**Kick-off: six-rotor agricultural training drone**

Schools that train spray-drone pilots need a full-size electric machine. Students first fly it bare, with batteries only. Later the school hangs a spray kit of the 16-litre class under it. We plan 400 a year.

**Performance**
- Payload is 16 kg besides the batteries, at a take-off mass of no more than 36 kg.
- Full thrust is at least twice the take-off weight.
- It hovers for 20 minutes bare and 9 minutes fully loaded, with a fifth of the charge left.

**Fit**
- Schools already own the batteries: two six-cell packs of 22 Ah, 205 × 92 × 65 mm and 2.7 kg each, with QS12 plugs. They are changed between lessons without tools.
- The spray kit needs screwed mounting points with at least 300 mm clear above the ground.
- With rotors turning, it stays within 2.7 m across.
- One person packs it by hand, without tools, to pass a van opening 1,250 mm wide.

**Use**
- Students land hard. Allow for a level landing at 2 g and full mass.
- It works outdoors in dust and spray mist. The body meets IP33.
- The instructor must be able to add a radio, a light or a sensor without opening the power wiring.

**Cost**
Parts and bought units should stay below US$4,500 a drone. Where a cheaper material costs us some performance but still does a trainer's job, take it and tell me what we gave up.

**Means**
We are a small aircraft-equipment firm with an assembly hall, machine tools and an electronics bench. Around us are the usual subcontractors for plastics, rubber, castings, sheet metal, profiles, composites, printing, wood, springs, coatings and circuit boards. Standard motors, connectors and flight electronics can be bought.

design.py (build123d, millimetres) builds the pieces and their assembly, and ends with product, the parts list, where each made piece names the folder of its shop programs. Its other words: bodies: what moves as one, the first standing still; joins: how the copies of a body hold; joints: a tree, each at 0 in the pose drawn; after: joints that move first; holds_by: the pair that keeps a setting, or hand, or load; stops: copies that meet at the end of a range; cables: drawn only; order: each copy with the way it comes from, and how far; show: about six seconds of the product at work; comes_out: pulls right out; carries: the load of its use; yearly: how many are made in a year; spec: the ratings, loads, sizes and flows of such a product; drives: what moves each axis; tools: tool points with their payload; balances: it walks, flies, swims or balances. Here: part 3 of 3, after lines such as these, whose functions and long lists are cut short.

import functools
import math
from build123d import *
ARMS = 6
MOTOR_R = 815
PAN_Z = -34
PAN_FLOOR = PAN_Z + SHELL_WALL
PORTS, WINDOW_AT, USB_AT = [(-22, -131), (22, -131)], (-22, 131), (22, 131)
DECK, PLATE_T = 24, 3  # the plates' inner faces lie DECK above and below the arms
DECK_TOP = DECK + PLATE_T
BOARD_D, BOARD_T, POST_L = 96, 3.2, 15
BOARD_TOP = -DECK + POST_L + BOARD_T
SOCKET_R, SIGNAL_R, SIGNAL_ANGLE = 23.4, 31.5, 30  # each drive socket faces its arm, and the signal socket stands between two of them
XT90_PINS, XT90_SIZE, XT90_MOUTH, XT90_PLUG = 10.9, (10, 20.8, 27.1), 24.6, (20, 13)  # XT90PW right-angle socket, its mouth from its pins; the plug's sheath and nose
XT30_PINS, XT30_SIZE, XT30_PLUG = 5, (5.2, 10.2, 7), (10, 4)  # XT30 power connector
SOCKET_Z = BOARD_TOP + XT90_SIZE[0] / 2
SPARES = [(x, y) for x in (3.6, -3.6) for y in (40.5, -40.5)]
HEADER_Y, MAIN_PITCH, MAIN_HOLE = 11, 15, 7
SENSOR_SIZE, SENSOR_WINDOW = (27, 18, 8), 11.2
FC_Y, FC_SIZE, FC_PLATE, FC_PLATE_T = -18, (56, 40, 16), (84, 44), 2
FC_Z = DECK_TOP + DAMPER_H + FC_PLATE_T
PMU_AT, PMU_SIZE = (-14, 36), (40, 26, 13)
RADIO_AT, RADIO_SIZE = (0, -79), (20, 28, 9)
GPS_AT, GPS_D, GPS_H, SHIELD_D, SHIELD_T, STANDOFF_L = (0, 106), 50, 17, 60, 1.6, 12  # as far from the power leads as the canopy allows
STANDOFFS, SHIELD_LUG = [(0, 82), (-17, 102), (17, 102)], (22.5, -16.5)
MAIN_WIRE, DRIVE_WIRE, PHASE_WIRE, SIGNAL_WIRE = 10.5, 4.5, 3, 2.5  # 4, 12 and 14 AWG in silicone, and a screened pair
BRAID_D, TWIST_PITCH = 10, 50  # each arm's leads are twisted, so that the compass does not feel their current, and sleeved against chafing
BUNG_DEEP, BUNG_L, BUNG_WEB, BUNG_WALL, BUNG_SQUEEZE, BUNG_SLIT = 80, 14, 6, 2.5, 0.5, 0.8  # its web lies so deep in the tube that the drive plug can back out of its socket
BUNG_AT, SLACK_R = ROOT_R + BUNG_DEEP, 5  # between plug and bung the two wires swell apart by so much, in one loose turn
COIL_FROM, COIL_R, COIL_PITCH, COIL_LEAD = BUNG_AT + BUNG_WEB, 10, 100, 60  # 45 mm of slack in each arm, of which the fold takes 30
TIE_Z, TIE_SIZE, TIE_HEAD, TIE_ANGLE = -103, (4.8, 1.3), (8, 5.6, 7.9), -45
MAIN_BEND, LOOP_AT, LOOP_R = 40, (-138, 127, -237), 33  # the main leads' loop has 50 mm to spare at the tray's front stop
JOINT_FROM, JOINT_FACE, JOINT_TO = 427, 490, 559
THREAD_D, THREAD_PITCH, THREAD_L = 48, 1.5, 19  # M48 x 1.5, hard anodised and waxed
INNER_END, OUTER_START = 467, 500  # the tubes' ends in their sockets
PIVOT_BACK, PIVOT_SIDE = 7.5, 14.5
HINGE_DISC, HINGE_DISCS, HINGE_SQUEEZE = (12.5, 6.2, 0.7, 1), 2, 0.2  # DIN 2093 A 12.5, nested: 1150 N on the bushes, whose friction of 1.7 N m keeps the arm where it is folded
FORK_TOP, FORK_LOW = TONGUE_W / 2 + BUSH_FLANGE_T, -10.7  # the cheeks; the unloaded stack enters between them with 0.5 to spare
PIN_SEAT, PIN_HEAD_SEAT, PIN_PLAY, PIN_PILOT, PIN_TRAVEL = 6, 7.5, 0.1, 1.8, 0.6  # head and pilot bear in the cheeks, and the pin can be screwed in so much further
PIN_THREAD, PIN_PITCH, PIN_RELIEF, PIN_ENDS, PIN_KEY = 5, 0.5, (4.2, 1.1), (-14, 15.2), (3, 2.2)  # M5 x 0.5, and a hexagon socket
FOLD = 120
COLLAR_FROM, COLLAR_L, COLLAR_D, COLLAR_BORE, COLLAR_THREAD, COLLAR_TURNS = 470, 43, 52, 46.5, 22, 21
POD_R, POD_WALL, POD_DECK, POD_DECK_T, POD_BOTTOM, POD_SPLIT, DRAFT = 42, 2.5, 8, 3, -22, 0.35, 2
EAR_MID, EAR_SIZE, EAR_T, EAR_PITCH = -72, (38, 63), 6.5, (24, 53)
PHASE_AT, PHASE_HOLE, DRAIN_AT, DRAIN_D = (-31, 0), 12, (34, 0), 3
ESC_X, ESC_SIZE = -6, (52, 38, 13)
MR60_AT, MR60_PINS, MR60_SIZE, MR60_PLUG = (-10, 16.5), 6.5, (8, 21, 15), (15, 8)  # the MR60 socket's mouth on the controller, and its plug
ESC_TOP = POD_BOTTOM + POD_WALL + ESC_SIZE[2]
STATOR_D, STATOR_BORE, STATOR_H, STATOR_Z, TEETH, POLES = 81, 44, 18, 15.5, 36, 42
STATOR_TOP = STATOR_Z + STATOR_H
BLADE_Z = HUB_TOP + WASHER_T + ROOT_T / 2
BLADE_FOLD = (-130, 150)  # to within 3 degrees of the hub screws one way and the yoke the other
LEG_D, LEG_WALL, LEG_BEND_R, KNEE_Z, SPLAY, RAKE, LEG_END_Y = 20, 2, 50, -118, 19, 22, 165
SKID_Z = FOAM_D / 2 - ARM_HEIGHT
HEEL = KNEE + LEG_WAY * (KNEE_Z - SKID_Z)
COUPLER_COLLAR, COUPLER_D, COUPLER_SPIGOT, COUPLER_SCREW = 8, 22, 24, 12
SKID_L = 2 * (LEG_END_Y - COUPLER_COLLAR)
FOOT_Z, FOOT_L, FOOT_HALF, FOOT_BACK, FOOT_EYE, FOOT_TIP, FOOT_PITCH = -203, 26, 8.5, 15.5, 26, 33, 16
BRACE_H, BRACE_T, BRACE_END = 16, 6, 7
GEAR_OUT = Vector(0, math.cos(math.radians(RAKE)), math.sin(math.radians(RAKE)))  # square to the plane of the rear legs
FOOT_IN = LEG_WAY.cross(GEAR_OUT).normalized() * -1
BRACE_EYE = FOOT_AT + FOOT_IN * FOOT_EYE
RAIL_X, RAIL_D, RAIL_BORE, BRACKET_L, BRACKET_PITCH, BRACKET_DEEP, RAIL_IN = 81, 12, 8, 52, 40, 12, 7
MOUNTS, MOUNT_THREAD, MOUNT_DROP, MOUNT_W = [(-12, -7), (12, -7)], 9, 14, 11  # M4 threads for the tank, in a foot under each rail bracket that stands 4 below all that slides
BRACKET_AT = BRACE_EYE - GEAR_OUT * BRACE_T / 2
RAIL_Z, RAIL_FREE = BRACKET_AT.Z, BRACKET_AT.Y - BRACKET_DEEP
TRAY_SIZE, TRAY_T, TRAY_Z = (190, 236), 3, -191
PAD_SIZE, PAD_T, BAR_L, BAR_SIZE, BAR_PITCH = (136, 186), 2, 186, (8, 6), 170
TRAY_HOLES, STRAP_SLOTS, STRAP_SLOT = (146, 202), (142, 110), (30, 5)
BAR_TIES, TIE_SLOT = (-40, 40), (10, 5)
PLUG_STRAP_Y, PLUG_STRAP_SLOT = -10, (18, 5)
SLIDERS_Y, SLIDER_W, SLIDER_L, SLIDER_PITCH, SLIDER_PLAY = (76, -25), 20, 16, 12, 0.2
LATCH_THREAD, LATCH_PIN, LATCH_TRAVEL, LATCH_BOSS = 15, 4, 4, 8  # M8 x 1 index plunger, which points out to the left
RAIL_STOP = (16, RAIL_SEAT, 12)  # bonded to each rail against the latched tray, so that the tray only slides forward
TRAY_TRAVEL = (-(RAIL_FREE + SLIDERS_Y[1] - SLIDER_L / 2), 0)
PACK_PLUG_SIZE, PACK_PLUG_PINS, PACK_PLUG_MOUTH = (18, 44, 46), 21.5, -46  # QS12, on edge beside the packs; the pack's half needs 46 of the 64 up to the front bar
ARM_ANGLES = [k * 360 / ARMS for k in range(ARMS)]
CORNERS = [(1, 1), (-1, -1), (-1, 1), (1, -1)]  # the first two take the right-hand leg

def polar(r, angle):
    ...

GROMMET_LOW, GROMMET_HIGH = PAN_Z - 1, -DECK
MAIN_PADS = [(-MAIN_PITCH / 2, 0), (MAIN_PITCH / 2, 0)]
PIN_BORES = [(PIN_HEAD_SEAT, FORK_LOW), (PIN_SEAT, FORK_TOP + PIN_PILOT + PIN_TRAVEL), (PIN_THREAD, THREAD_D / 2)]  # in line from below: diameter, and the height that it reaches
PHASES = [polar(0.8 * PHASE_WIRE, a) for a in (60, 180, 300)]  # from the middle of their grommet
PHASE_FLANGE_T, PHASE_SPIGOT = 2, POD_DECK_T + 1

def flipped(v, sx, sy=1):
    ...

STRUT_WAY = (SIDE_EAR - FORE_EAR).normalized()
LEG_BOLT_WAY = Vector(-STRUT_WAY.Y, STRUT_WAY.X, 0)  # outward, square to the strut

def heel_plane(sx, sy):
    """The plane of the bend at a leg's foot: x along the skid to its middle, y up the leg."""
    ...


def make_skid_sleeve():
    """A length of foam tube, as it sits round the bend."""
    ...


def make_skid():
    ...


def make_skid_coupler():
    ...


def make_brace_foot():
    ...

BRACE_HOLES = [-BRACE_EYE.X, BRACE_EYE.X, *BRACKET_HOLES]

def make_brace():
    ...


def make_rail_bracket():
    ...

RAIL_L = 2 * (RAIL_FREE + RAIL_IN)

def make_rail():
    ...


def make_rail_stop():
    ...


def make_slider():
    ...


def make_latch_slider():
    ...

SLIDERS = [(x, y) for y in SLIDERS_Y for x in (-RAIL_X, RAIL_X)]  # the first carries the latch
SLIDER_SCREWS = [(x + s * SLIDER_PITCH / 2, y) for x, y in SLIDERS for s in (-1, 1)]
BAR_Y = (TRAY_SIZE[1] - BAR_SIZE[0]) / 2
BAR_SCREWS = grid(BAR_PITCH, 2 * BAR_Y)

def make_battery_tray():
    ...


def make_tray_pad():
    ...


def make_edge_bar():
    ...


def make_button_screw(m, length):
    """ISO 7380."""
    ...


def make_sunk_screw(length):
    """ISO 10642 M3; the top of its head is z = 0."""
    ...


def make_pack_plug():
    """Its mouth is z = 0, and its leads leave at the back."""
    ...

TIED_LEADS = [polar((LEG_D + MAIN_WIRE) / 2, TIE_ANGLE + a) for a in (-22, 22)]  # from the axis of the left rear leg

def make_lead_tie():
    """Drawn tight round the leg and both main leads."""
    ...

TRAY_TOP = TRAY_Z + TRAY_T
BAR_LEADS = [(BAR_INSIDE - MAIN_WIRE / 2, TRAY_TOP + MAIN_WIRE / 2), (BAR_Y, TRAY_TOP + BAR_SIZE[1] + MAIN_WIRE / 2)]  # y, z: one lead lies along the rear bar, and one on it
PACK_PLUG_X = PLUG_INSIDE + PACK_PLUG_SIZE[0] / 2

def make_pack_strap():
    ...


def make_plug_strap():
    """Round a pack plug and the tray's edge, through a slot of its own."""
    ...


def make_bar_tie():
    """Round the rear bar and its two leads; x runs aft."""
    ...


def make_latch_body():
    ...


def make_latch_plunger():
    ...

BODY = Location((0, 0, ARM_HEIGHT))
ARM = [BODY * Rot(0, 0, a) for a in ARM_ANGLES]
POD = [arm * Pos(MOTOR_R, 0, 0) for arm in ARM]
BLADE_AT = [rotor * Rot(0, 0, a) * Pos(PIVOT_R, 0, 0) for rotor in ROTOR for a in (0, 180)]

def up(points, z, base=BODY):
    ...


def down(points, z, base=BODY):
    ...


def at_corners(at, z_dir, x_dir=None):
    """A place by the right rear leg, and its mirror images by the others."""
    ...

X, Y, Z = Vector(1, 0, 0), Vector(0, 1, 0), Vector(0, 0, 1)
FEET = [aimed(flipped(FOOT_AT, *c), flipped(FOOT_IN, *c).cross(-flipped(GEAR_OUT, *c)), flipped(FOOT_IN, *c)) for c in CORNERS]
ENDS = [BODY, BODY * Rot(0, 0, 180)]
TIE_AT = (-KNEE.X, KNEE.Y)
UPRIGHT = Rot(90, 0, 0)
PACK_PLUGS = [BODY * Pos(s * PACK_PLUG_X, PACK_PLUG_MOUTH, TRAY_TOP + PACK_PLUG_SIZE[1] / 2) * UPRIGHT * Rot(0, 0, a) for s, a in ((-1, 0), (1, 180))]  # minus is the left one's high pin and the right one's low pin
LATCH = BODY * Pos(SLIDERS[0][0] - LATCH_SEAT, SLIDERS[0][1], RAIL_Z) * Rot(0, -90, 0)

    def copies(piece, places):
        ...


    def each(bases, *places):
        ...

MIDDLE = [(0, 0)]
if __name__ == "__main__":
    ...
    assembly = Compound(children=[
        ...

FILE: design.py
        *copies(make_skid_sleeve(), [BODY * Location(heel_plane(*c)) for c in CORNERS]),  # Skid sleeve
        *copies(make_skid(), each(ENDS, Location(Plane((HEEL.X, -SKID_L / 2, SKID_Z), Y, -X)))),  # Skid
        *copies(make_skid_coupler(), at_corners(Vector(HEEL.X, LEG_END_Y - COUPLER_COLLAR / 2, SKID_Z), Y, X)),  # Skid coupler
        *copies(make_button_screw(4, 12), [p for y in (LEG_END_Y + COUPLER_SCREW, SKID_L / 2 - COUPLER_SCREW) for p in at_corners(Vector(HEEL.X - LEG_D / 2, y, SKID_Z), -X)]),  # Skid screw
        *copies(make_brace_foot(), FEET),  # Brace foot
        *copies(make_button_screw(3, 25), each(FEET, *[Pos(-LEG_D / 2, 0, s * FOOT_PITCH / 2) * Rot(0, -90, 0) for s in (1, -1)])),  # Foot screw
        *copies(make_brace(), each(ENDS, Location(Plane((0, BRACE_EYE.Y, BRACE_EYE.Z), X, GEAR_OUT)))),  # Brace
        *copies(make_button_screw(4, 12), each(ENDS, *[Location(Plane(Vector(x, BRACE_EYE.Y, BRACE_EYE.Z) + GEAR_OUT * BRACE_T / 2, X, GEAR_OUT)) for x in BRACE_HOLES])),  # Brace screw
        *copies(make_rail_bracket(), each(ENDS, *[Pos(s * RAIL_X, BRACKET_AT.Y, RAIL_Z) for s in (1, -1)])),  # Rail bracket
        *copies(make_rail(), each([BODY], *[Pos(s * RAIL_X, -RAIL_L / 2, RAIL_Z) * Rot(0, 0, 90) for s in (1, -1)])),  # Rail
        *copies(make_rail_stop(), each(up([(s * RAIL_X, SLIDERS_Y[0] + (SLIDER_L + RAIL_STOP[2]) / 2) for s in (1, -1)], RAIL_Z), UPRIGHT)),  # Rail stop
        *copies(make_latch_slider(), each(up(SLIDERS[:1], RAIL_Z), UPRIGHT)),  # Latch slider
        *copies(make_slider(), each(up(SLIDERS[1:], RAIL_Z), UPRIGHT)),  # Slider
        *copies(make_latch_body(), [LATCH]),  # Latch body
        *copies(make_latch_plunger(), [LATCH]),  # Latch plunger
        *copies(make_battery_tray(), up(MIDDLE, TRAY_Z)),  # Battery tray
        *copies(make_tray_pad(), up(MIDDLE, TRAY_TOP)),  # Tray pad
        *copies(make_edge_bar(), up([(0, -BAR_Y), (0, BAR_Y)], TRAY_TOP + BAR_SIZE[1] / 2)),  # Edge bar
        *copies(make_sunk_screw(10), up(SLIDER_SCREWS, TRAY_TOP)),  # Slider screw
        *copies(make_button_screw(3, 8), down(BAR_SCREWS, TRAY_Z)),  # Bar screw
        *copies(make_pack_strap(), each(up([(0, s * STRAP_SLOTS[1] / 2) for s in (-1, 1)], 0), UPRIGHT)),  # Pack strap
        *copies(make_pack_plug(), PACK_PLUGS),  # Pack plug
        *copies(make_plug_strap(), each(up([(0, PLUG_STRAP_Y)], 0), Rot(0, 0, 180) * UPRIGHT, UPRIGHT)),  # Plug strap
        *copies(make_bar_tie(), each(up([(x, 0) for x in BAR_TIES], 0), Rot(0, 0, 90) * UPRIGHT)),  # Bar tie
        *copies(make_lead_tie(), up([TIE_AT], TIE_Z)),  # Lead tie
    ])


# ---------------------------------------------------------------- product

CARBON = "phenolic laminate"
NYLON = "PA6-GF30"
SPONGE = "foam"  # closed-cell EPDM
ALUMINIUM, STRONG, PROFILE = "aluminium 6061-T6", "aluminium 7075-T6", "aluminium 6063-T6"
BLACK, RED, WEAVE = "#1c1e22 anodised aluminium", "#e8201e paint", "#22262c plastic"
MOTOR = "frameless outer-rotor brushless motor 8118, 100 KV, 44.4 V, 5.5 N m peak"
PLUNGER = "index plunger M8x1, pin 4, travel 4, no rest position"


def thread(d, pitch, start, end, male=False):
    return {"male": male, "d": d, "pitch": pitch, "from": list(start), "to": list(end)}


def made(name, material, finish, **more):
    return {name: {"folder": name.lower().replace(" ", "_"), "material": material, "finish": finish, **more}}


def unit(name, bought, material, finish, grams, **more):
    return {name: {"bought": bought, "material": material, "finish": finish, "grams": grams, **more}}


def standard(finish, **names):
    return {name.replace("_", " "): {"bought": bought, "finish": finish} for name, bought in names.items()}


def some(name, count, first=1):
    return [f"{name}-{first + i}" for i in range(count)]


def of(k, *names):
    """Arm k's copies of these pieces; (name, n) where each arm has n."""
    return [copy for name in names for piece, n in [name if isinstance(name, tuple) else (name, 1)] for copy in some(piece, n, k * n + 1)]


def blade_copy(n):
    return f"Blade {'CW' if n % 4 > 1 else 'CCW'}-{n // 4 * 2 + n % 2 + 1}"


def point(place, *at):
    return [round(v, 3) for v in (place * Pos(*at)).position]


def heading(place, *along):
    return [round(v, 5) for v in ((place * Pos(*along)).position - place.position).normalized()]


def put(copies, way=None, travel=40, **more):
    step = {"put": [copies] if isinstance(copies, str) else copies, **more}
    return {**step, "from": [round(v, 5) for v in Vector(*way).normalized()], "travel": travel} if way else step


def group(name, steps, way, travel):
    return [{"group": name, "steps": steps}, put("@" + name, way, travel)]


def cable(d, colour, place, *stations):
    """Stations are (body, point, direction), in the coordinates of the place."""
    return {"d": d, "finish": colour + " rubber", "through": [[body, point(place, *at), heading(place, *way)] for body, at, way in stations]}


ABOVE, BELOW = (0, 0, 1), (0, 0, -1)
EACH_ARM = range(ARMS)
ARM_WAY = [(8, 0, 0), (0, 0, 80)]  # off its stop screw, and up out of its saddle
PLUG_WAY = [(XT90_PLUG[1] + 1, 0, 0), (0, 0, XT90_SIZE[0] + 0.2), (-XT90_PLUG[0], 0, 0), (0, 0, 40)]  # back into the tube until its nose is free, and out over its socket to the hatch
TRAY_STRAPS = [*some("Pack strap", 2), *some("Plug strap", 2), *some("Bar tie", 2)]
LEGS = ["Right leg-1", "Right leg-2", "Left leg-1", "Left leg-2"]


def arm_path(k, moves):
    return [point(Rot(0, 0, ARM_ANGLES[k]), *move) for move in moves]


def arm_steps(k):
    """An arm is built whole on the bench, with its drive, leads and bung, and is then laid in its saddle and pushed up to the stop screw."""
    out, inward, left, right = (heading(ARM[k], *w) for w in ((1, 0, 0), (-1, 0, 0), (0, 1, 0), (0, -1, 0)))
    rivets, guides, bushes, discs, n = of(k, ("Rivet", 4)), of(k, ("Hose guide", 2)), of(k, ("Hinge bush", 2)), of(k, ("Hinge spring", HINGE_DISCS)), k + 1
    outer = [put(f"Tongue half-{n}"), put(bushes[0], ABOVE), put(bushes[1], BELOW), put(f"Outer tube-{n}", out, 80), put(rivets[2], left), put(rivets[3], right)]
    stack = [put(f"Hinge washer-{n}"), *[put(spring, BELOW) for spring in discs]]
    steps = [
        put(f"Inner tube-{n}"), put(f"Fork half-{n}", out, 60), put(rivets[0], left), put(rivets[1], right), put(guides[0], inward, 400), put(f"Arm boot-{n}", inward, 130),
        *group(f"friction stack {n}", stack, out, 40), *group(f"outer arm {n}", outer, out, 40),
        put(f"Hinge pin-{n}", BELOW, 50), put(f"Collar spring-{n}", out, 280), put(f"Lock collar-{n}", out, 320), put(guides[1], out, 240),
        *motor_steps(k), put(of(k, ("Cuff screw", 4), "Cuff safety screw"), ABOVE), put(f"Guard cage-{n}", BELOW, 80), put(of(k, ("Cage washer", 2)), BELOW), put(of(k, ("Pod screw", 2)), BELOW, 50), put(f"Arm bung-{n}", inward, 120)]
    return [{"group": f"arm {n}", "steps": steps}, put(f"@arm {n}", path=arm_path(k, ARM_WAY))]


def motor_steps(k):
    n, rings = k + 1, list(zip(of(k, ("Bearing inner ring", 2)), of(k, ("Bearing outer ring", 2))))
    return group(f"motor {n}", [
        put(f"Stator carrier-{n}"), put(list(rings[0]), BELOW), put(f"Bearing spacer-{n}", ABOVE), put(f"Bearing spring-{n}", ABOVE), put(list(rings[1]), ABOVE), put(f"Stator-{n}", ABOVE),
        put(f"Pod top-{n}", BELOW, 50), put(f"Phase grommet-{n}", BELOW), put(of(k, ("Carrier screw", 4)), BELOW),
        *group(f"bell {n}", [put(f"Bell cap-{n}"), put(f"Rotor shaft-{n}", ABOVE, 50), put(f"Magnet ring-{n}", BELOW)], ABOVE, 50),
        put(f"Shaft washer-{n}", BELOW), put(f"Shaft screw-{n}", BELOW)], ABOVE, 60) + group(f"pod {n}", [
            put(f"Pod base-{n}"), put(f"Pod gasket-{n}", ABOVE), *group(f"controller {n}", [put(f"Speed controller-{n}"), put(f"Phase plug-{n}", heading(ARM[k], 1, 0, 0))], ABOVE, 40)], BELOW, 50)


def leg_steps(i):
    """A leg with its sleeve, brace foot and cross support."""
    c, n = CORNERS[i], i + 1
    along, bolt, inward = flipped(STRUT_WAY, *c), flipped(LEG_BOLT_WAY, *c), flipped(FOOT_IN, *c)
    ends = of(i, ("Strut end", 2))
    return [put(LEGS[i]), put(f"Skid sleeve-{n}", along=LEGS[i]), put(f"Brace foot-{n}", inward), put(of(i, ("Foot screw", 2)), -inward),
            *group(f"strut {n}", [put(f"Strut-{n}"), put(f"Leg socket-{n}", -along, 50), put(f"Socket screw-{n}", ABOVE), put(ends[0], -along), put(ends[1], along)], ABOVE, 50),
            put(f"Leg bolt-{n}", bolt), put(f"Leg nut-{n}", -bolt, 15)]


def side_steps(first, second, skid):
    """One side of the landing gear, from the leg at one end of its skid to the other."""
    sx, sy = CORNERS[first]
    on = (0, -sy, 0)
    return group(f"side {skid}", [
        *leg_steps(first), put(f"Skid coupler-{first + 1}", on), put(f"Skid-{skid}", on), put(f"Skid coupler-{second + 1}", on), *group(f"leg {second + 1}", leg_steps(second), on, 40),
        put([f"Skid screw-{i + 1 + j}" for i in (first, second) for j in (0, 4)], (-sx, 0, 0), 20)], (sx, 0, 0), 60)


def gear_steps():
    outs = [GEAR_OUT, flipped(GEAR_OUT, 1, -1)]
    tray = [put("Battery tray-1"), put("Tray pad-1", ABOVE), put(some("Edge bar", 2), ABOVE), put(some("Bar screw", 4), BELOW), put(["Latch slider-1", *some("Slider", 3)], BELOW), put(some("Slider screw", 8), ABOVE),
            put(some("Rail", 2), (0, 1, 0), 320), put(["Latch body-1", "Latch plunger-1"], (-1, 0, 0)), put(some("Rail stop", 2), (0, 1, 0), 120),
            put(some("Rail bracket", 2), (0, 1, 0)), put(some("Rail bracket", 2, 3), (0, -1, 0))]
    braces = [step for e, out in enumerate(outs) for step in (put(f"Brace-{e + 1}", out), put(some("Brace screw", 4, 6 * e + 3), out))]
    return group("landing gear", [*tray, *braces, *side_steps(0, 3, 1), *side_steps(1, 2, 2), *[put(some("Brace screw", 2, 6 * e + 1), out) for e, out in enumerate(outs)]], BELOW, 80)


ARM_LEADS = [(DRIVE_WIRE, "red", DRIVE_WIRE / 2, 180), (DRIVE_WIRE, "black", DRIVE_WIRE / 2, 0), (SIGNAL_WIRE, "white", 2.7, 90), (BRAID_D, "black", 0, 0)]  # diameter, colour, and place in the bundle; the last is the braid

def twisted(x, r, angle):
    """Where a lead lies at x: it winds round the middle of its bundle, which winds through the inner tube."""
    swell = COIL_R * math.sin(math.pi / 2 * max(0, min(1, (x - COIL_FROM) / COIL_LEAD, (INNER_END - x) / COIL_LEAD))) ** 2
    return Vector(x, *polar(swell, 360 * x / COIL_PITCH)) + Vector(0, *polar(r, angle + 360 * (x - BUNG_AT) / TWIST_PITCH))


PLUG_BACK = SOCKET_R + XT90_MOUTH + XT90_PLUG[0]


def slack(share, r, angle):
    """Where a drive wire lies at that share of its loose turn from the plug to the bung."""
    ease = (1 - math.cos(math.pi * share)) / 2
    swell = XT90_PINS / 2 + (r - XT90_PINS / 2) * ease + SLACK_R * math.sin(math.pi * share) ** 2
    return Vector(PLUG_BACK + (BUNG_AT - PLUG_BACK) * share, *polar(swell, angle + 360 * ease)) + Z * SOCKET_Z * (1 - ease)


def drive_cables(k):
    """Two 12 AWG wires and the signal lead, twisted in one braid from the bung on, through the arm to the speed controller; three phase leads to the stator."""
    arm, esc_end, on = f"arm {k + 1}", MOTOR_R + ESC_X - ESC_SIZE[0] / 2, (1, 0, 0)
    signal = Vector(*polar(SIGNAL_R, SIGNAL_ANGLE), BOARD_TOP)
    turns = [[(slack(i / 6, *lay), slack(i / 6 + 0.01, *lay) - slack(i / 6 - 0.01, *lay)) for i in range(6)] for _, _, *lay in ARM_LEADS[:2]]  # red leaves the plus pin, black the keyed one
    starts = [*turns, [(signal, ABOVE), (signal + Z * 7, ABOVE), (signal + Vector(9, -3, 16), (1, -0.4, 0)), ((PLUG_BACK, 0, 9), (1, 0, -0.2)), ((PLUG_BACK + 30, 0, 0), on), ((BUNG_AT - 20, 0, 0), on)],
              [((BUNG_AT + BUNG_WEB - BUNG_L, 0, 0), on)]]

    def run(*lay):
        stations = [("frame" if x < JOINT_FACE else arm, twisted(x, *lay), twisted(x + 1, *lay) - twisted(x - 1, *lay)) for x in range(BUNG_AT + TWIST_PITCH // 2, MOTOR_R + EAR_MID, TWIST_PITCH // 2) if not INNER_END - 20 < x < JOINT_TO + 20]
        stations += [(body, twisted(x, *lay), on) for body, x in (("frame", BUNG_AT), ("frame", INNER_END), (arm, JOINT_TO))]
        return [*sorted(stations, key=lambda station: station[1].X), (arm, twisted(esc_end, *lay) + Z * (ESC_TOP - 4), on)]

    def phase(i):  # a loop of 100 mm round the shaft, so that the plug can be pulled with the pod open
        end, side, low = Vector(*PHASE_AT) + Vector(*PHASES[i]), (0, 1, -1)[i], ESC_TOP + PHASE_WIRE / 2
        out, grommet = side * (PHASE_WIRE + 0.2), POD_DECK - POD_DECK_T - PHASE_FLANGE_T
        stations = [((MR60_AT[0] + MR60_PLUG[0], MR60_AT[1] + side * MR60_PINS, ESC_TOP + MR60_SIZE[0] / 2), on), ((20 + out, 0, low), (0, -1, 0)), ((0, -23 - out, low), (-1, 0, 0)),
                    ((-18, -23 - out, low), (-1, 0, 0)), ((PHASE_AT[0] - out, end.Y - 9, low), (0, 1, 0)), ((end.X, end.Y, grommet), ABOVE), ((end.X, end.Y, STATOR_Z - 2.3), ABOVE)]
        return cable(PHASE_WIRE, "black", POD[k], *[(arm, *station) for station in stations])

    return [cable(d, colour, ARM[k], *[("frame", *station) for station in start], *run(*lay)) for (d, colour, *lay), start in zip(ARM_LEADS, starts)] + [phase(i) for i in range(3)]


def main_lead(n):
    """4 AWG: under the shell with one twist round its fellow, through the tie on the left rear leg, and down in the loop that lets the tray slide."""
    pad_x, tied, middle = MAIN_PADS[n][0], Vector(*TIE_AT) + Vector(*TIED_LEADS[n]), Vector(*TIE_AT) + (Vector(*TIED_LEADS[0]) + Vector(*TIED_LEADS[1])) / 2
    way, aside, inward = middle.normalized(), tied - middle, Vector(*polar(1, TIE_ANGLE))
    near, far = way * MAIN_BEND + Z * (GROMMET_LOW - MAIN_BEND), middle - way * MAIN_BEND + Z * (TIE_Z + MAIN_BEND)
    spin = Axis((0, 0, 0), way)
    twist = [(near + (far - near) * k / 4 + aside.rotate(spin, 90 * k), far - near + aside.rotate(spin, 90 * k + 90) * 2 * math.pi if k % 4 else way) for k in range(5)]
    bottom = Vector(*LOOP_AT) + aside
    return [((pad_x, 0, BOARD_TOP - BOARD_T), BELOW), ((pad_x, 0, GROMMET_LOW), BELOW), *twist, (tied + Z * TIE_Z, BELOW),
            (bottom + (Z - inward) * LOOP_R, BELOW), (bottom, inward), ("tray", bottom + (Z + inward) * LOOP_R, ABOVE)]


def body_cables():
    def wire(d, colour, *stations):
        return cable(d, colour, BODY, *[("frame", *s) if len(s) == 2 else s for s in stations])

    def on_tray(*stations):
        return [("tray", *station) for station in stations]

    fore, aft, port, starboard = (0, -1, 0), (0, 1, 0), (-1, 0, 0), (1, 0, 0)
    fc_front, fc_back, fc_mid, pmu_side = FC_Y - FC_SIZE[1] / 2, FC_Y + FC_SIZE[1] / 2, FC_Z + 4, PMU_AT[0] + PMU_SIZE[0] / 2
    spare_top, port_top = BOARD_TOP + XT30_SIZE[2] + XT30_PLUG[0], PAN_FLOOR + 6.5
    lug, shield_top = (GPS_AT[0] + SHIELD_LUG[0], GPS_AT[1] + SHIELD_LUG[1]), DECK_TOP + STANDOFF_L + SHIELD_T
    radial = Vector(*SHIELD_LUG).normalized()
    (link, lead), x, plug_back, bend = BAR_LEADS, PACK_PLUG_X, PACK_PLUG_MOUTH + PACK_PLUG_SIZE[2], 3 * MAIN_WIRE
    low_pin, high_pin = (TRAY_TOP + (PACK_PLUG_SIZE[1] + s * PACK_PLUG_PINS) / 2 for s in (-1, 1))

    def to_right_plug(y, z, over, pin):  # along the rear bar and the right edge, clear of the packs
        return on_tray(((x - bend, y, z), starboard), ((x, y - bend, over), fore), ((x, plug_back, pin), fore))

    high = low_pin + MAIN_WIRE
    return [  # ground to the left pack's minus, the supply from the right pack's plus, and the link from the left pack's plus to the right one's minus
        wire(MAIN_WIRE, "black", *main_lead(0), *on_tray(((-x - 12, 70, high), (0.5, -0.8, 0.2)), ((-x, plug_back, high_pin), fore))),
        wire(MAIN_WIRE, "black", *main_lead(1), *on_tray(((-x + 4, BAR_Y, lead[1] + 6), (1, 0.1, 0)), ((BAR_TIES[0], *lead), starboard)), *to_right_plug(*lead, high, high_pin)),
        wire(MAIN_WIRE, "black", *on_tray(((-x, plug_back, low_pin), aft), ((-x, link[0] - bend, low_pin), aft), ((bend - x, *link), starboard)), *to_right_plug(*link, low_pin, low_pin)),
        wire(2.5, "grey", ((0, HEADER_Y, BOARD_TOP), ABOVE), ((0, HEADER_Y + 2, DECK_TOP + 4), ABOVE), ((0, fc_back, fc_mid), fore)),
        *[wire(2, colour, ((SPARES[0][0], SPARES[0][1] + s * XT30_PINS / 2, spare_top), ABOVE), ((13, 38 + 2 * s, DECK), ABOVE), ((13, 38 + 2 * s, DECK_TOP), ABOVE), ((pmu_side, 38 + 2 * s, DECK_TOP + 9), port))
          for s, colour in ((1, "red"), (-1, "black"))],
        wire(2.5, "grey", ((20, SENSOR_SIZE[1] / 2, 4 - DECK), aft), ((10, 42, 4 - DECK), (-0.2, 1, 0)), ((9, 51, -11), ABOVE), ((9, 51, 2), ABOVE), ((19, 38, DECK), ABOVE), ((pmu_side, 31, DECK_TOP + 10), port)),
        wire(2.5, "black", ((-18, PMU_AT[1] - PMU_SIZE[1] / 2, DECK_TOP + 9), fore), ((-18, fc_back, fc_mid), fore)),
        wire(2.5, "black", ((12, GPS_AT[1] - 22, DECK_TOP + 20), fore), ((27, 45, DECK_TOP + 11), fore), ((20, fc_back, fc_mid), fore)),
        wire(2.5, "black", ((15.5, GPS_AT[1] - 19.6, DECK_TOP + 20), fore), ((30, 45, DECK_TOP + 14), fore), ((20, fc_back, fc_mid + 4), fore)),
        wire(1, "black", ((*lug, shield_top), ABOVE), ((*lug, shield_top + 2), ABOVE), (tuple(Vector(*GPS_AT, shield_top + 5) + radial * GPS_D / 2), tuple(-radial))),
        wire(2, "white", ((4, RADIO_AT[1] + RADIO_SIZE[1] / 2, DECK_TOP + 5), aft), ((4, fc_front, fc_mid), aft)),
        wire(2.5, "black", ((*PORTS[0], port_top), ABOVE), ((*PORTS[0], DECK - 4), ABOVE), ((PORTS[0][0] + 2, -112, DECK_TOP + 9), aft), ((-18, fc_front, fc_mid), aft)),
        wire(2.5, "black", ((*PORTS[1], port_top), ABOVE), ((PORTS[1][0] - 10, -112, 6), (-0.2, 1, 0)), ((8, -85, 10), aft), ((4, -51, 20), aft), ((*SPARES[1], spare_top), BELOW)),
        wire(2.5, "black", ((*USB_AT, port_top), ABOVE), ((*USB_AT, DECK - 4), ABOVE), ((34, 112, DECK_TOP + 8), (0.3, -1, 0)), ((36, 50, DECK_TOP + 8), fore), ((24, fc_back, fc_mid), fore)),
        wire(2.5, "black", ((*WINDOW_AT, PAN_FLOOR + 8), ABOVE), ((*WINDOW_AT, DECK - 4), ABOVE), ((-34, 112, DECK_TOP + 8), (-0.3, -1, 0)), ((-41, 36, DECK_TOP + 8), fore), ((-24, fc_back, fc_mid), fore))]


SPIN = 1440
PACKS_KG, PAYLOAD_KG = 5.4, 16
product = {
    "name": "Six-rotor agricultural drone, 16-litre class, trainer trim",
    "yearly": 400,
    "pieces": {
        **made("Canopy", "ABS", RED), **made("Lower shell", "ABS", RED), **made("End gasket", SPONGE, "black foam"), **made("Side gasket", SPONGE, "black foam"),
        **made("Arm boot", "rubber EPDM", "black rubber"), **made("Arm bung", "rubber EPDM", "black rubber"), **made("Lead grommet", "rubber EPDM", "black rubber"), **made("Light window", "acrylic", "clear"),
        **made("Lower plate", CARBON, WEAVE), **made("Upper plate", CARBON, WEAVE), **made("Centre plate", CARBON, WEAVE), **made("Controller plate", CARBON, WEAVE),
        **made("Root saddle", PROFILE, BLACK), **made("Root cap", PROFILE, BLACK), **made("Spacer", ALUMINIUM, "#b01822 anodised aluminium"),
        **made("Distribution board", "FR4", "green"), **made("Shield board", "FR4", "green"),
        **made("Inner tube", CARBON, WEAVE), **made("Outer tube", CARBON, WEAVE),
        **made("Fork half", STRONG, BLACK, threads=[thread(THREAD_D, THREAD_PITCH, (0, 0, 0), (-THREAD_L, 0, 0), True),
                                                    thread(PIN_THREAD, PIN_PITCH, (-PIVOT_BACK, PIVOT_SIDE, PIN_BORES[1][1]), (-PIVOT_BACK, PIVOT_SIDE, PIN_ENDS[1] + PIN_TRAVEL))]),
        **made("Tongue half", STRONG, BLACK), **made("Hinge washer", "stainless spring steel 301", "bright steel"),
        **made("Hinge pin", "stainless steel 420", "stainless steel", threads=[thread(PIN_THREAD, PIN_PITCH, (0, 0, PIN_ENDS[1]), (0, 0, FORK_TOP + PIN_PILOT + PIN_RELIEF[1]), True)]),
        **made("Lock collar", ALUMINIUM, BLACK, threads=[thread(THREAD_D, THREAD_PITCH, (0, 0, 0), (0, 0, COLLAR_THREAD))]),
        **made("Hinge bush", "brass C360", "brass"), **made("Hose guide", "PA6", "black plastic"),
        **made("Pod top", "aluminium A380", "black paint"), **made("Pod base", "aluminium A380", "black paint"), **made("Guard cage", NYLON, "black plastic"),
        **made("Phase grommet", "rubber EPDM", "black rubber"), **made("Pod gasket", SPONGE, "black foam"),
        **made("Stator carrier", ALUMINIUM, BLACK), **made("Bearing spacer", ALUMINIUM, "aluminium"), **made("Bell cap", ALUMINIUM, BLACK), **made("Rotor shaft", "stainless steel 420", "stainless steel"),
        **made("Propeller hub", STRONG, BLACK), **made("Hub yoke", ALUMINIUM, BLACK), **made("Blade bush", "brass C360", "brass"),
        **made("Blade CCW", NYLON, "#2b3540 plastic"), **made("Blade CW", NYLON, "#2b3540 plastic"),  # paired within 0.1 g and balanced on their bell, which no step names
        **made("Ring half", ALUMINIUM, BLACK), **made("Strut", CARBON, WEAVE), **made("Strut end", ALUMINIUM, BLACK), **made("Leg socket", ALUMINIUM, BLACK),
        **made("Right leg", ALUMINIUM, BLACK), **made("Left leg", ALUMINIUM, BLACK), **made("Skid", ALUMINIUM, BLACK), **made("Skid coupler", ALUMINIUM, BLACK),
        **made("Brace foot", PROFILE, BLACK), **made("Brace", ALUMINIUM, BLACK), **made("Rail bracket", PROFILE, BLACK), **made("Rail", CARBON, WEAVE), **made("Rail stop", ALUMINIUM, BLACK),
        **made("Slider", "acetal (POM)", "black plastic"), **made("Latch slider", "acetal (POM)", "black plastic"),
        **made("Battery tray", CARBON, "#3a424c plastic"), **made("Tray pad", "rubber EPDM", "#6c7782 rubber"), **made("Edge bar", ALUMINIUM, BLACK),
        # Every screw in a metal thread is set with medium threadlocker, which no join names
        **standard("stainless steel", Canopy_screw="ISO7380 M3x8", Shell_screw="ISO7380 M3x12", Saddle_screw="ISO7380 M4x12", Clamp_screw="ISO7380 M4x35", Safety_screw="ISO7380 M4x10",
                   Stop_screw="ISO7380 M3x10", Stop_nut="ISO4032 M3", Spacer_screw="ISO7380 M3x10", Board_screw="ISO7380 M3x30", Board_nut="ISO10511 M3", Standoff_screw="ISO7380 M3x8",
                   Cuff_screw="ISO4762 M3x12", Cuff_safety_screw="ISO7380 M4x8", Pod_screw="ISO4762 M3x40", Carrier_screw="ISO4762 M3x8", Shaft_screw="ISO7380 M5x12", Hub_screw="ISO4762 M3x14",
                   Blade_screw="ISO7380 M5x20", Ring_screw="ISO7380 M4x25", Ring_nut="ISO10511 M4", Socket_screw="ISO7380 M4x30", Leg_bolt="ISO7380 M4x30", Leg_nut="ISO10511 M4",
                   Skid_screw="ISO7380 M4x12", Foot_screw="ISO7380 M3x25", Brace_screw="ISO7380 M4x12", Slider_screw="ISO10642 M3x10", Bar_screw="ISO7380 M3x8",
                   Bearing_inner_ring="BEARING 6901 2RS", Bearing_outer_ring="BEARING 6901 2RS"),
        **standard("brass", Canopy_insert="INSERT M3x6"),
        **unit("Rivet", "blind rivet 3.2 x 8, countersunk, stainless A4, grip 3 to 5", "stainless steel 316", "stainless steel", 0.7, set=True),  # set wet, with the joint's epoxy
        **unit("Hinge spring", "disc spring DIN 2093 A, 12.5 x 6.2 x 0.7, 660 N", "stainless spring steel", "bright steel", 0.51, flexible=True),
        **unit("Collar spring", "crest-to-crest wave spring 46 x 43.4 x 0.5, 3 turns, 3.2 high when free, 130 N when solid", "stainless spring steel", "bright steel", 2.1, flexible=True),
        **unit("Bearing spring", "wave spring washer for bearing 6901, 23.6 x 19.8 x 0.3, 2.1 high when free, 30 N", "stainless spring steel", "bright steel", 0.3, flexible=True),
        **unit("Shaft washer", "thick washer DIN 7349 M5, 15 x 2, stainless", "stainless steel", "stainless steel", 2.4),
        **unit("Cage washer", "large washer ISO7093 M3, 9 x 0.8, stainless", "stainless steel", "stainless steel", 0.35),
        **unit("Blade washer", "plastic washer M8, 8.4 x 20 x 1, nylon", "PA6", "white plastic", 0.3),
        **unit("Blade spring", "disc spring DIN 2093 C, 16 x 8.2 x 0.4, 154 N", "stainless spring steel", "bright steel", 0.47, flexible=True),
        **unit("Board post", "nylon standoff M3 x 15, tapped through", "PA6", "white plastic", 0.35, threads=[thread(3, 0.5, (0, 0, 0), (0, 0, POST_L))]),
        **unit("Standoff", "brass standoff M3 x 12, tapped through", "brass", "brass", 2.1, threads=[thread(3, 0.5, (0, 0, 0), (0, 0, STANDOFF_L))]),
        **unit("Stator", MOTOR, "electrical steel and copper", "copper", 330), **unit("Magnet ring", MOTOR, "steel and neodymium magnets", "black paint", 125),
        **unit("Speed controller", "field-oriented speed controller 12S 80 A, potted, with an MR60 socket", "aluminium and resin", "black plastic", 73),
        **unit("Phase plug", "MR60 motor plug, 3 pins, 60 A", "PA6 and brass", "yellow plastic", 4),
        **unit("Flight controller", "flight controller with gyroscopes, accelerometers and barometer, 5 V 2 W, accessory output limited to 0.5 A", "aluminium", "dark grey paint", 60),
        **unit("Power module", "power module 6S to 14S, output 5 V 3 A, with voltage sensing and a current sensor's input", "aluminium", "black paint", 30),
        **unit("Current sensor", "Hall current sensor 400 A, 5 V, window 11.2", "PA6 and ferrite", "black plastic", 10),
        **unit("Radio receiver", "radio receiver 2.4 GHz, 8 channels, 5 V", "ABS", "black plastic", 10),
        **unit("Satellite receiver", "satellite receiver with compass, 5 V", "ABS", "black plastic", 40),
        **unit("Status light", "status LED module 5 V 0.3 W", "ABS", "black plastic", 5),
        **unit("Damper", "silicone damping ball 12 x 8, for 5 mm holes", "silicone", "blue rubber", 1, flexible=True),
        **unit("Lead tie", "outdoor cable strap, 4.8 wide, black nylon", "PA66", "black plastic", 0.8), **unit("Bar tie", "outdoor cable strap, 4.8 wide, black nylon, short", "PA66", "black plastic", 0.7),
        **unit("Pack strap", "hook-and-loop battery strap 25 x 600", "polyester fabric", "#8a929c fabric", 14, flexible=True), **unit("Plug strap", "hook-and-loop tie 12 x 200", "polyester fabric", "black fabric", 2, flexible=True),
        **unit("Accessory port", "GX12 panel socket, 6 pins, 3 A", "zinc alloy, nickel plated", "nickel", 6, threads=[thread(12, 1, (0, 0, 0), (0, 0, 9.5), True)]),
        **unit("Power port", "GX12 panel socket, 2 female contacts, 125 V 5 A", "zinc alloy, nickel plated", "nickel", 6, threads=[thread(12, 1, (0, 0, 0), (0, 0, 9.5), True)]),
        **unit("USB socket", "USB panel socket, M12 x 1", "zinc alloy, nickel plated", "nickel", 6, threads=[thread(12, 1, (0, 0, 0), (0, 0, 9.5), True)]),
        **unit("Port nut", "panel nut M12 x 1, 14 across flats", "brass, nickel plated", "nickel", 1, threads=[thread(12, 1, (0, 0, 0), (0, 0, 2))]),
        **unit("Port cap", "rubber dust cap for a 12 mm socket", "rubber", "black rubber", 0.8),
        **unit("Drive socket", "XT90PW right-angle power socket, 2 pins, 90 A", "PA6 and brass", "yellow plastic", 7), **unit("Drive plug", "XT90 power plug, 2 pins, 90 A", "PA6 and brass", "yellow plastic", 8),
        **unit("Spare socket", "XT30 power socket, 2 pins, 30 A", "PA6 and brass", "yellow plastic", 1), **unit("Spare plug", "XT30 power plug, 2 pins, 30 A", "PA6 and brass", "yellow plastic", 1),
        **unit("Pack plug", "anti-spark battery plug QS12, 2 pins, 250 A continuous, 500 A peak", "PA6 and copper", "black plastic", 70),
        **unit("Skid sleeve", "foam grip tube 19 x 36, 172 long", "foam", "#f0242c foam", 14, flexible=True),
        **unit("Latch body", PLUNGER, "zinc steel", "zinc steel", 6, threads=[thread(8, 1, (0, 0, -1), (0, 0, -LATCH_THREAD), True)]),
        **unit("Latch plunger", PLUNGER, "steel pin, blackened, with a pa6 knob", "black", 6)},
    "bodies": {
        "frame": ["Lower plate-1"],
        **{f"arm {k + 1}": of(k, "Tongue half", ("Hinge bush", 2), "Outer tube", "Collar spring", "Pod top", "Pod base", "Pod gasket", "Guard cage", ("Cuff screw", 4), "Cuff safety screw", ("Pod screw", 2), ("Cage washer", 2),
                              "Phase grommet", "Speed controller", "Phase plug", "Stator carrier", ("Carrier screw", 4), "Stator", ("Bearing outer ring", 2), "Bearing spring") + of(k, ("Rivet", 4))[2:] + of(k, ("Hose guide", 2))[1:] for k in EACH_ARM},
        **{f"collar {k + 1}": of(k, "Lock collar") for k in EACH_ARM},
        **{f"rotor {k + 1}": of(k, "Magnet ring", "Bell cap", "Rotor shaft", ("Bearing inner ring", 2), "Bearing spacer", "Shaft washer", "Shaft screw", "Propeller hub", ("Hub screw", 4), "Hub yoke", ("Blade bush", 2),
                                ("Blade washer", 4), ("Blade spring", 4), ("Blade screw", 2)) for k in EACH_ARM},
        **{f"blade {n + 1}": [blade_copy(n)] for n in range(2 * ARMS)},
        "tray": ["Battery tray-1", "Tray pad-1", "Latch slider-1", "Latch body-1", *some("Slider", 3), *some("Edge bar", 2), *some("Slider screw", 8), *some("Bar screw", 4), *some("Pack plug", 2), *TRAY_STRAPS],
        "latch": ["Latch plunger-1"], **{f"cap {n}": [f"Port cap-{n}"] for n in (1, 2, 3)}},
    "joins": [  # the root clamps, cuffs and strut rings are held by their screws, which draw two halves across an open slit onto the tube
        *[[*of(k, a, b), how] for k in EACH_ARM for a, b, how in (
            ("Inner tube", "Fork half", "glue"), ("Outer tube", "Tongue half", "glue"),
            ("Speed controller", "Pod base", "glue"), ("Stator", "Stator carrier", "glue"), ("Magnet ring", "Bell cap", "glue"),
            ("Rotor shaft", "Bell cap", "press"), ("Arm boot", "Inner tube", "press"), ("Arm bung", "Inner tube", "press"), ("Phase grommet", "Pod top", "press"),
            ("Pod gasket", "Pod base", "glue"), ("Drive plug", "Drive socket", "press"), ("Phase plug", "Speed controller", "press"))],
        *[[bush, f"Tongue half-{k + 1}", "glue"] for k in EACH_ARM for bush in of(k, ("Hinge bush", 2))],
        *[[guide, f"{part} tube-{k + 1}", "glue"] for k in EACH_ARM for guide, part in zip(of(k, ("Hose guide", 2)), ("Inner", "Outer"))],
        *[[ring, f"Rotor shaft-{k + 1}", "press"] for k in EACH_ARM for ring in of(k, ("Bearing inner ring", 2))],
        *[[f"Bearing outer ring-{2 * k + 1}", f"Stator carrier-{k + 1}", "press"] for k in EACH_ARM],
        *[[socket, "Distribution board-1", "solder"] for socket in some("Drive socket", ARMS) + some("Spare socket", 4)],
        *[[f"Spare plug-{n}", f"Spare socket-{n}", "press"] for n in (1, 2)],
        *[[seal, "Lower shell-1", "glue"] for seal in some("End gasket", 2) + some("Side gasket", 4)],
        *[[insert, "Canopy-1", "press"] for insert in some("Canopy insert", 6)],  # knurled and set with heat
        *[[damper, part, "snap"] for damper in some("Damper", 4) for part in ("Centre plate-1", "Controller plate-1")],
        *[[end, f"Strut-{i + 1}", "glue"] for i in range(4) for end in of(i, ("Strut end", 2))],
        *[[f"Skid sleeve-{i + 1}", leg, "press"] for i, leg in enumerate(LEGS)],
        *[[f"Rail-{rail}", f"Rail bracket-{bracket}", "glue"] for rail, bracket in ((1, 1), (2, 2), (2, 3), (1, 4))], *[[f"Rail stop-{n}", f"Rail-{n}", "glue"] for n in (1, 2)],
        *[[strap, "Battery tray-1", "tie"] for strap in TRAY_STRAPS], *[[f"Plug strap-{n}", f"Pack plug-{n}", "tie"] for n in (1, 2)],
        ["Current sensor-1", "Lower plate-1", "glue"],
        ["Flight controller-1", "Controller plate-1", "glue"], ["Power module-1", "Centre plate-1", "glue"], ["Radio receiver-1", "Upper plate-1", "glue"], ["Satellite receiver-1", "Shield board-1", "glue"],  # adhesive pads that peel off
        ["Light window-1", "Lower shell-1", "glue"], ["Status light-1", "Lower shell-1", "glue"], ["Lead grommet-1", "Lower plate-1", "press"], ["Lead tie-1", "Left leg-1", "tie"], ["Tray pad-1", "Battery tray-1", "glue"]],
    "joints": [
        *[{"name": f"fold {k + 1}", "type": "hinge", "on": "frame", "moves": f"arm {k + 1}", "at": point(ARM[k], JOINT_FACE - PIVOT_BACK, PIVOT_SIDE, 0), "axis": ABOVE, "range": [0, FOLD],
           "after": {f"lock {k + 1}": 360 * COLLAR_TURNS, f"blade {2 * k + 1}": 90, f"blade {2 * k + 2}": -90}, "holds_by": [f"Hinge washer-{k + 1}", f"Hinge bush-{2 * k + 2}"]} for k in EACH_ARM],
        # The collar is a union nut: captive on the folding arm, threaded on the fork half. It leaves the thread after 13 turns and slides the rest
        *[{"name": f"lock {k + 1}", "type": "screw", "on": f"arm {k + 1}", "moves": f"collar {k + 1}", "at": point(ARM[k], COLLAR_FROM, 0, 0), "axis": heading(ARM[k], 1, 0, 0), "pitch": THREAD_PITCH,
           "range": [0, 360 * COLLAR_TURNS], "comes_out": True, "holds_by": of(k, "Collar spring", "Lock collar")} for k in EACH_ARM],
        *[{"name": f"rotor {k + 1}", "type": "hinge", "on": f"arm {k + 1}", "moves": f"rotor {k + 1}", "at": point(POD[k], 0, 0, STATOR_Z), "axis": ABOVE} for k in EACH_ARM],
        *[{"name": f"blade {n + 1}", "type": "hinge", "on": f"rotor {n // 2 + 1}", "moves": f"blade {n + 1}", "at": point(place, 0, 0, BLADE_Z), "axis": ABOVE, "range": sorted(a * (-1) ** (n // 2) for a in BLADE_FOLD),
           "holds_by": [f"Blade washer-{2 * n + 2}", blade_copy(n)]} for n, place in enumerate(BLADE_AT)],
        {"name": "tray", "type": "slide", "on": "frame", "moves": "tray", "at": point(BODY, RAIL_X, 0, RAIL_Z), "axis": [0, 1, 0], "range": TRAY_TRAVEL, "after": {"latch": LATCH_TRAVEL}, "holds_by": ["Latch plunger-1", "Rail-2"]},
        {"name": "latch", "type": "slide", "on": "tray", "moves": "latch", "at": point(LATCH, 0, 0, 0), "axis": heading(LATCH, 0, 0, 1), "range": [0, LATCH_TRAVEL], "holds_by": ["Latch plunger-1", "Latch body-1"]},
        *[{"name": f"cap {n}", "type": "slide", "on": "frame", "moves": f"cap {n}", "at": point(BODY, *at, PAN_Z), "axis": BELOW, "range": [0, 10], "comes_out": True, "holds_by": [f"Port cap-{n}", socket]}
          for n, (at, socket) in enumerate(zip([*PORTS, USB_AT], ["Accessory port-1", "Power port-1", "USB socket-1"]), 1)]],
    "stops": [
        *[{"joint": f"fold {k + 1}", "at": at, "between": of(k, "Tongue half", "Fork half")} for k in EACH_ARM for at in (0, FOLD)],
        *[{"joint": f"lock {k + 1}", "at": 360 * COLLAR_TURNS, "between": [f"Lock collar-{k + 1}", f"Hose guide-{2 * k + 2}"]} for k in EACH_ARM],
        {"joint": "tray", "at": TRAY_TRAVEL[0], "between": ["Slider-3", "Rail bracket-4"]}, {"joint": "tray", "at": TRAY_TRAVEL[1], "between": ["Latch slider-1", "Rail stop-2"]}],
    "drives": [{"joint": f"rotor {k + 1}", "by": of(k, "Stator", "Magnet ring"), "rated": 3, "peak": 5.5, "speed": 3800 * 6} for k in EACH_ARM],
    "tools": [{"on": "Battery tray-1", "at": point(BODY, 0, 0, TRAY_TOP + 35), "payload_kg": PACKS_KG},
              {"on": "Rail bracket-1", "at": point(BODY, 0, 0, RAIL_Z - MOUNT_DROP), "payload_kg": PAYLOAD_KG}],  # amid the eight M4 threads under the four brackets, which share it
    "balances": True,
    # Rails. 44.4 V: the operator's two six-cell packs, strapped to the tray, in series at the pack plugs, which are the isolator: J1.2 to the left pack's minus, its plus to the right pack's minus, and that one's plus to J1.1.
    #   No fuse lies in the flight supply, for it would stop all six rotors at once.
    #   4 AWG through the current sensor to the distribution board: 40 A hovering, 95 A hovering at 36 kg, 190 A with all drives at their rating, 358 A for the seconds of full throttle.
    #   Each motor, 58 A at most: 80 A speed controller in its pod, fed by two 12 AWG wires from an XT90 socket, commanded by a signal lead from the board's header; three phase leads from its MR60 socket to the stator.
    #   The four spare XT30 sockets have a fuse each on the board. One feeds the two-pole power port and one the power module, 5 A each.
    # 5 V, 3 A: power module to the current sensor and the flight controller, which feeds and reads the satellite and radio receivers, status light, USB socket and six-pole accessory port (0.5 A), one lead each but two to the satellite receiver,
    #   and sends the six motor commands down one lead to the distribution board. It corrects the compass by the current. The shield board is tied to the satellite receiver's ground.
    #   There are no brakes or encoders; the radio disarms the drives, and the flight controller lands when the power module reports flat packs.
    "cables": [*[c for k in EACH_ARM for c in drive_cables(k)], *body_cables()],
    "order": [
        put("Lower plate-1"), put(some("Root saddle", 6), ABOVE), put(some("Saddle screw", 24) + some("Stop screw", 6), BELOW), put(some("Stop nut", 6), ABOVE),
        put(some("Board screw", 4), BELOW), put(some("Board post", 4), ABOVE), put("Current sensor-1", ABOVE),
        *group("board", [put("Distribution board-1"), put(some("Drive socket", 6) + some("Spare socket", 4), ABOVE)], ABOVE, 50), put(some("Board nut", 4), ABOVE),
        put(some("Spacer", 6), ABOVE, 60), put(some("Spacer screw", 6), BELOW),
        *[step for k in EACH_ARM for step in arm_steps(k)], put(some("Root cap", 6), ABOVE),
        *[put(f"Drive plug-{k + 1}", path=arm_path(k, PLUG_WAY)) for k in EACH_ARM],  # each was soldered to its arm's leads on the bench
        *group("deck", [put("Upper plate-1"), put(some("Spacer", 6, 7), BELOW), put(some("Spacer screw", 6, 7), ABOVE), put(some("Standoff", 3), ABOVE), put(some("Standoff screw", 3), BELOW)], ABOVE, 70),
        put(some("Clamp screw", 24) + some("Safety screw", 6), ABOVE, 50),
        put(some("Spare plug", 2), ABOVE, 50),
        *group("hatch", [put("Centre plate-1"), put(some("Damper", 4), ABOVE), put("Controller plate-1", ABOVE)], ABOVE, 40), put(some("Spacer screw", 6, 13), ABOVE),
        put(["Flight controller-1", "Power module-1", "Radio receiver-1", "Shield board-1"], ABOVE), put(some("Standoff screw", 3, 4), ABOVE), put("Satellite receiver-1", ABOVE),
        put("Lead grommet-1", BELOW), *group("belly", [put("Lower shell-1"), put("Light window-1", BELOW), put(["Status light-1", "USB socket-1", "Accessory port-1", "Power port-1"], ABOVE), put(some("Port nut", 3), BELOW), put(some("Port cap", 3), BELOW)], BELOW, 60),
        put(some("Shell screw", 6), BELOW), put(some("End gasket", 2) + some("Side gasket", 4), ABOVE, 80),
        *group("lid", [put("Canopy-1"), put(some("Canopy insert", 6), BELOW)], ABOVE, 80), put(some("Canopy screw", 6), BELOW, 90),
        put(some("Ring half", 12)[1::2], BELOW), put(some("Ring half", 12)[::2], ABOVE), *gear_steps(), put(some("Ring screw", 12), ABOVE), put(some("Ring nut", 4), BELOW, 15),
        put(some("Pack plug", 2), ABOVE), put(["Lead tie-1", *TRAY_STRAPS], in_place="tied"),
        put(some("Propeller hub", 6), ABOVE), put(some("Hub screw", 24) + some("Blade bush", 12), ABOVE), put(some("Blade washer", 24)[::2], ABOVE), put(some("Blade CCW", 6) + some("Blade CW", 6), ABOVE),
        put(some("Blade washer", 24)[1::2], ABOVE), put(some("Blade spring", 24)[::2], ABOVE), put(some("Blade spring", 24)[1::2], ABOVE), put(some("Hub yoke", 6), ABOVE), put(some("Blade screw", 12), ABOVE)],
    "show": [
        {"move": {f"rotor {k + 1}": SPIN * (-1) ** k for k in EACH_ARM}, "seconds": 3, "steady": True},
        {"move": {"latch": LATCH_TRAVEL, **{f"lock {k + 1}": 360 * COLLAR_TURNS for k in EACH_ARM}, **{f"blade {n + 1}": 90 * (-1) ** n for n in range(2 * ARMS)}}, "seconds": 1.5},
        {"move": {"tray": -120, **{f"fold {k + 1}": FOLD for k in EACH_ARM}}, "seconds": 2}],
    "carries": [{"on": ["Battery tray-1"], "newtons": round(9.81 * PACKS_KG)}, {"on": some("Rail bracket", 4), "newtons": round(9.81 * PAYLOAD_KG)}],
    "spec": {"grams": 14100,
             "volts": 44.4, "ip": 33,
             "loads": [{"on": "Stator carrier-1", "newtons": 150, "way": ABOVE, "at": point(POD[0], 0, 0, STATOR_TOP)}]}}  # one rotor's peak thrust, on full packs
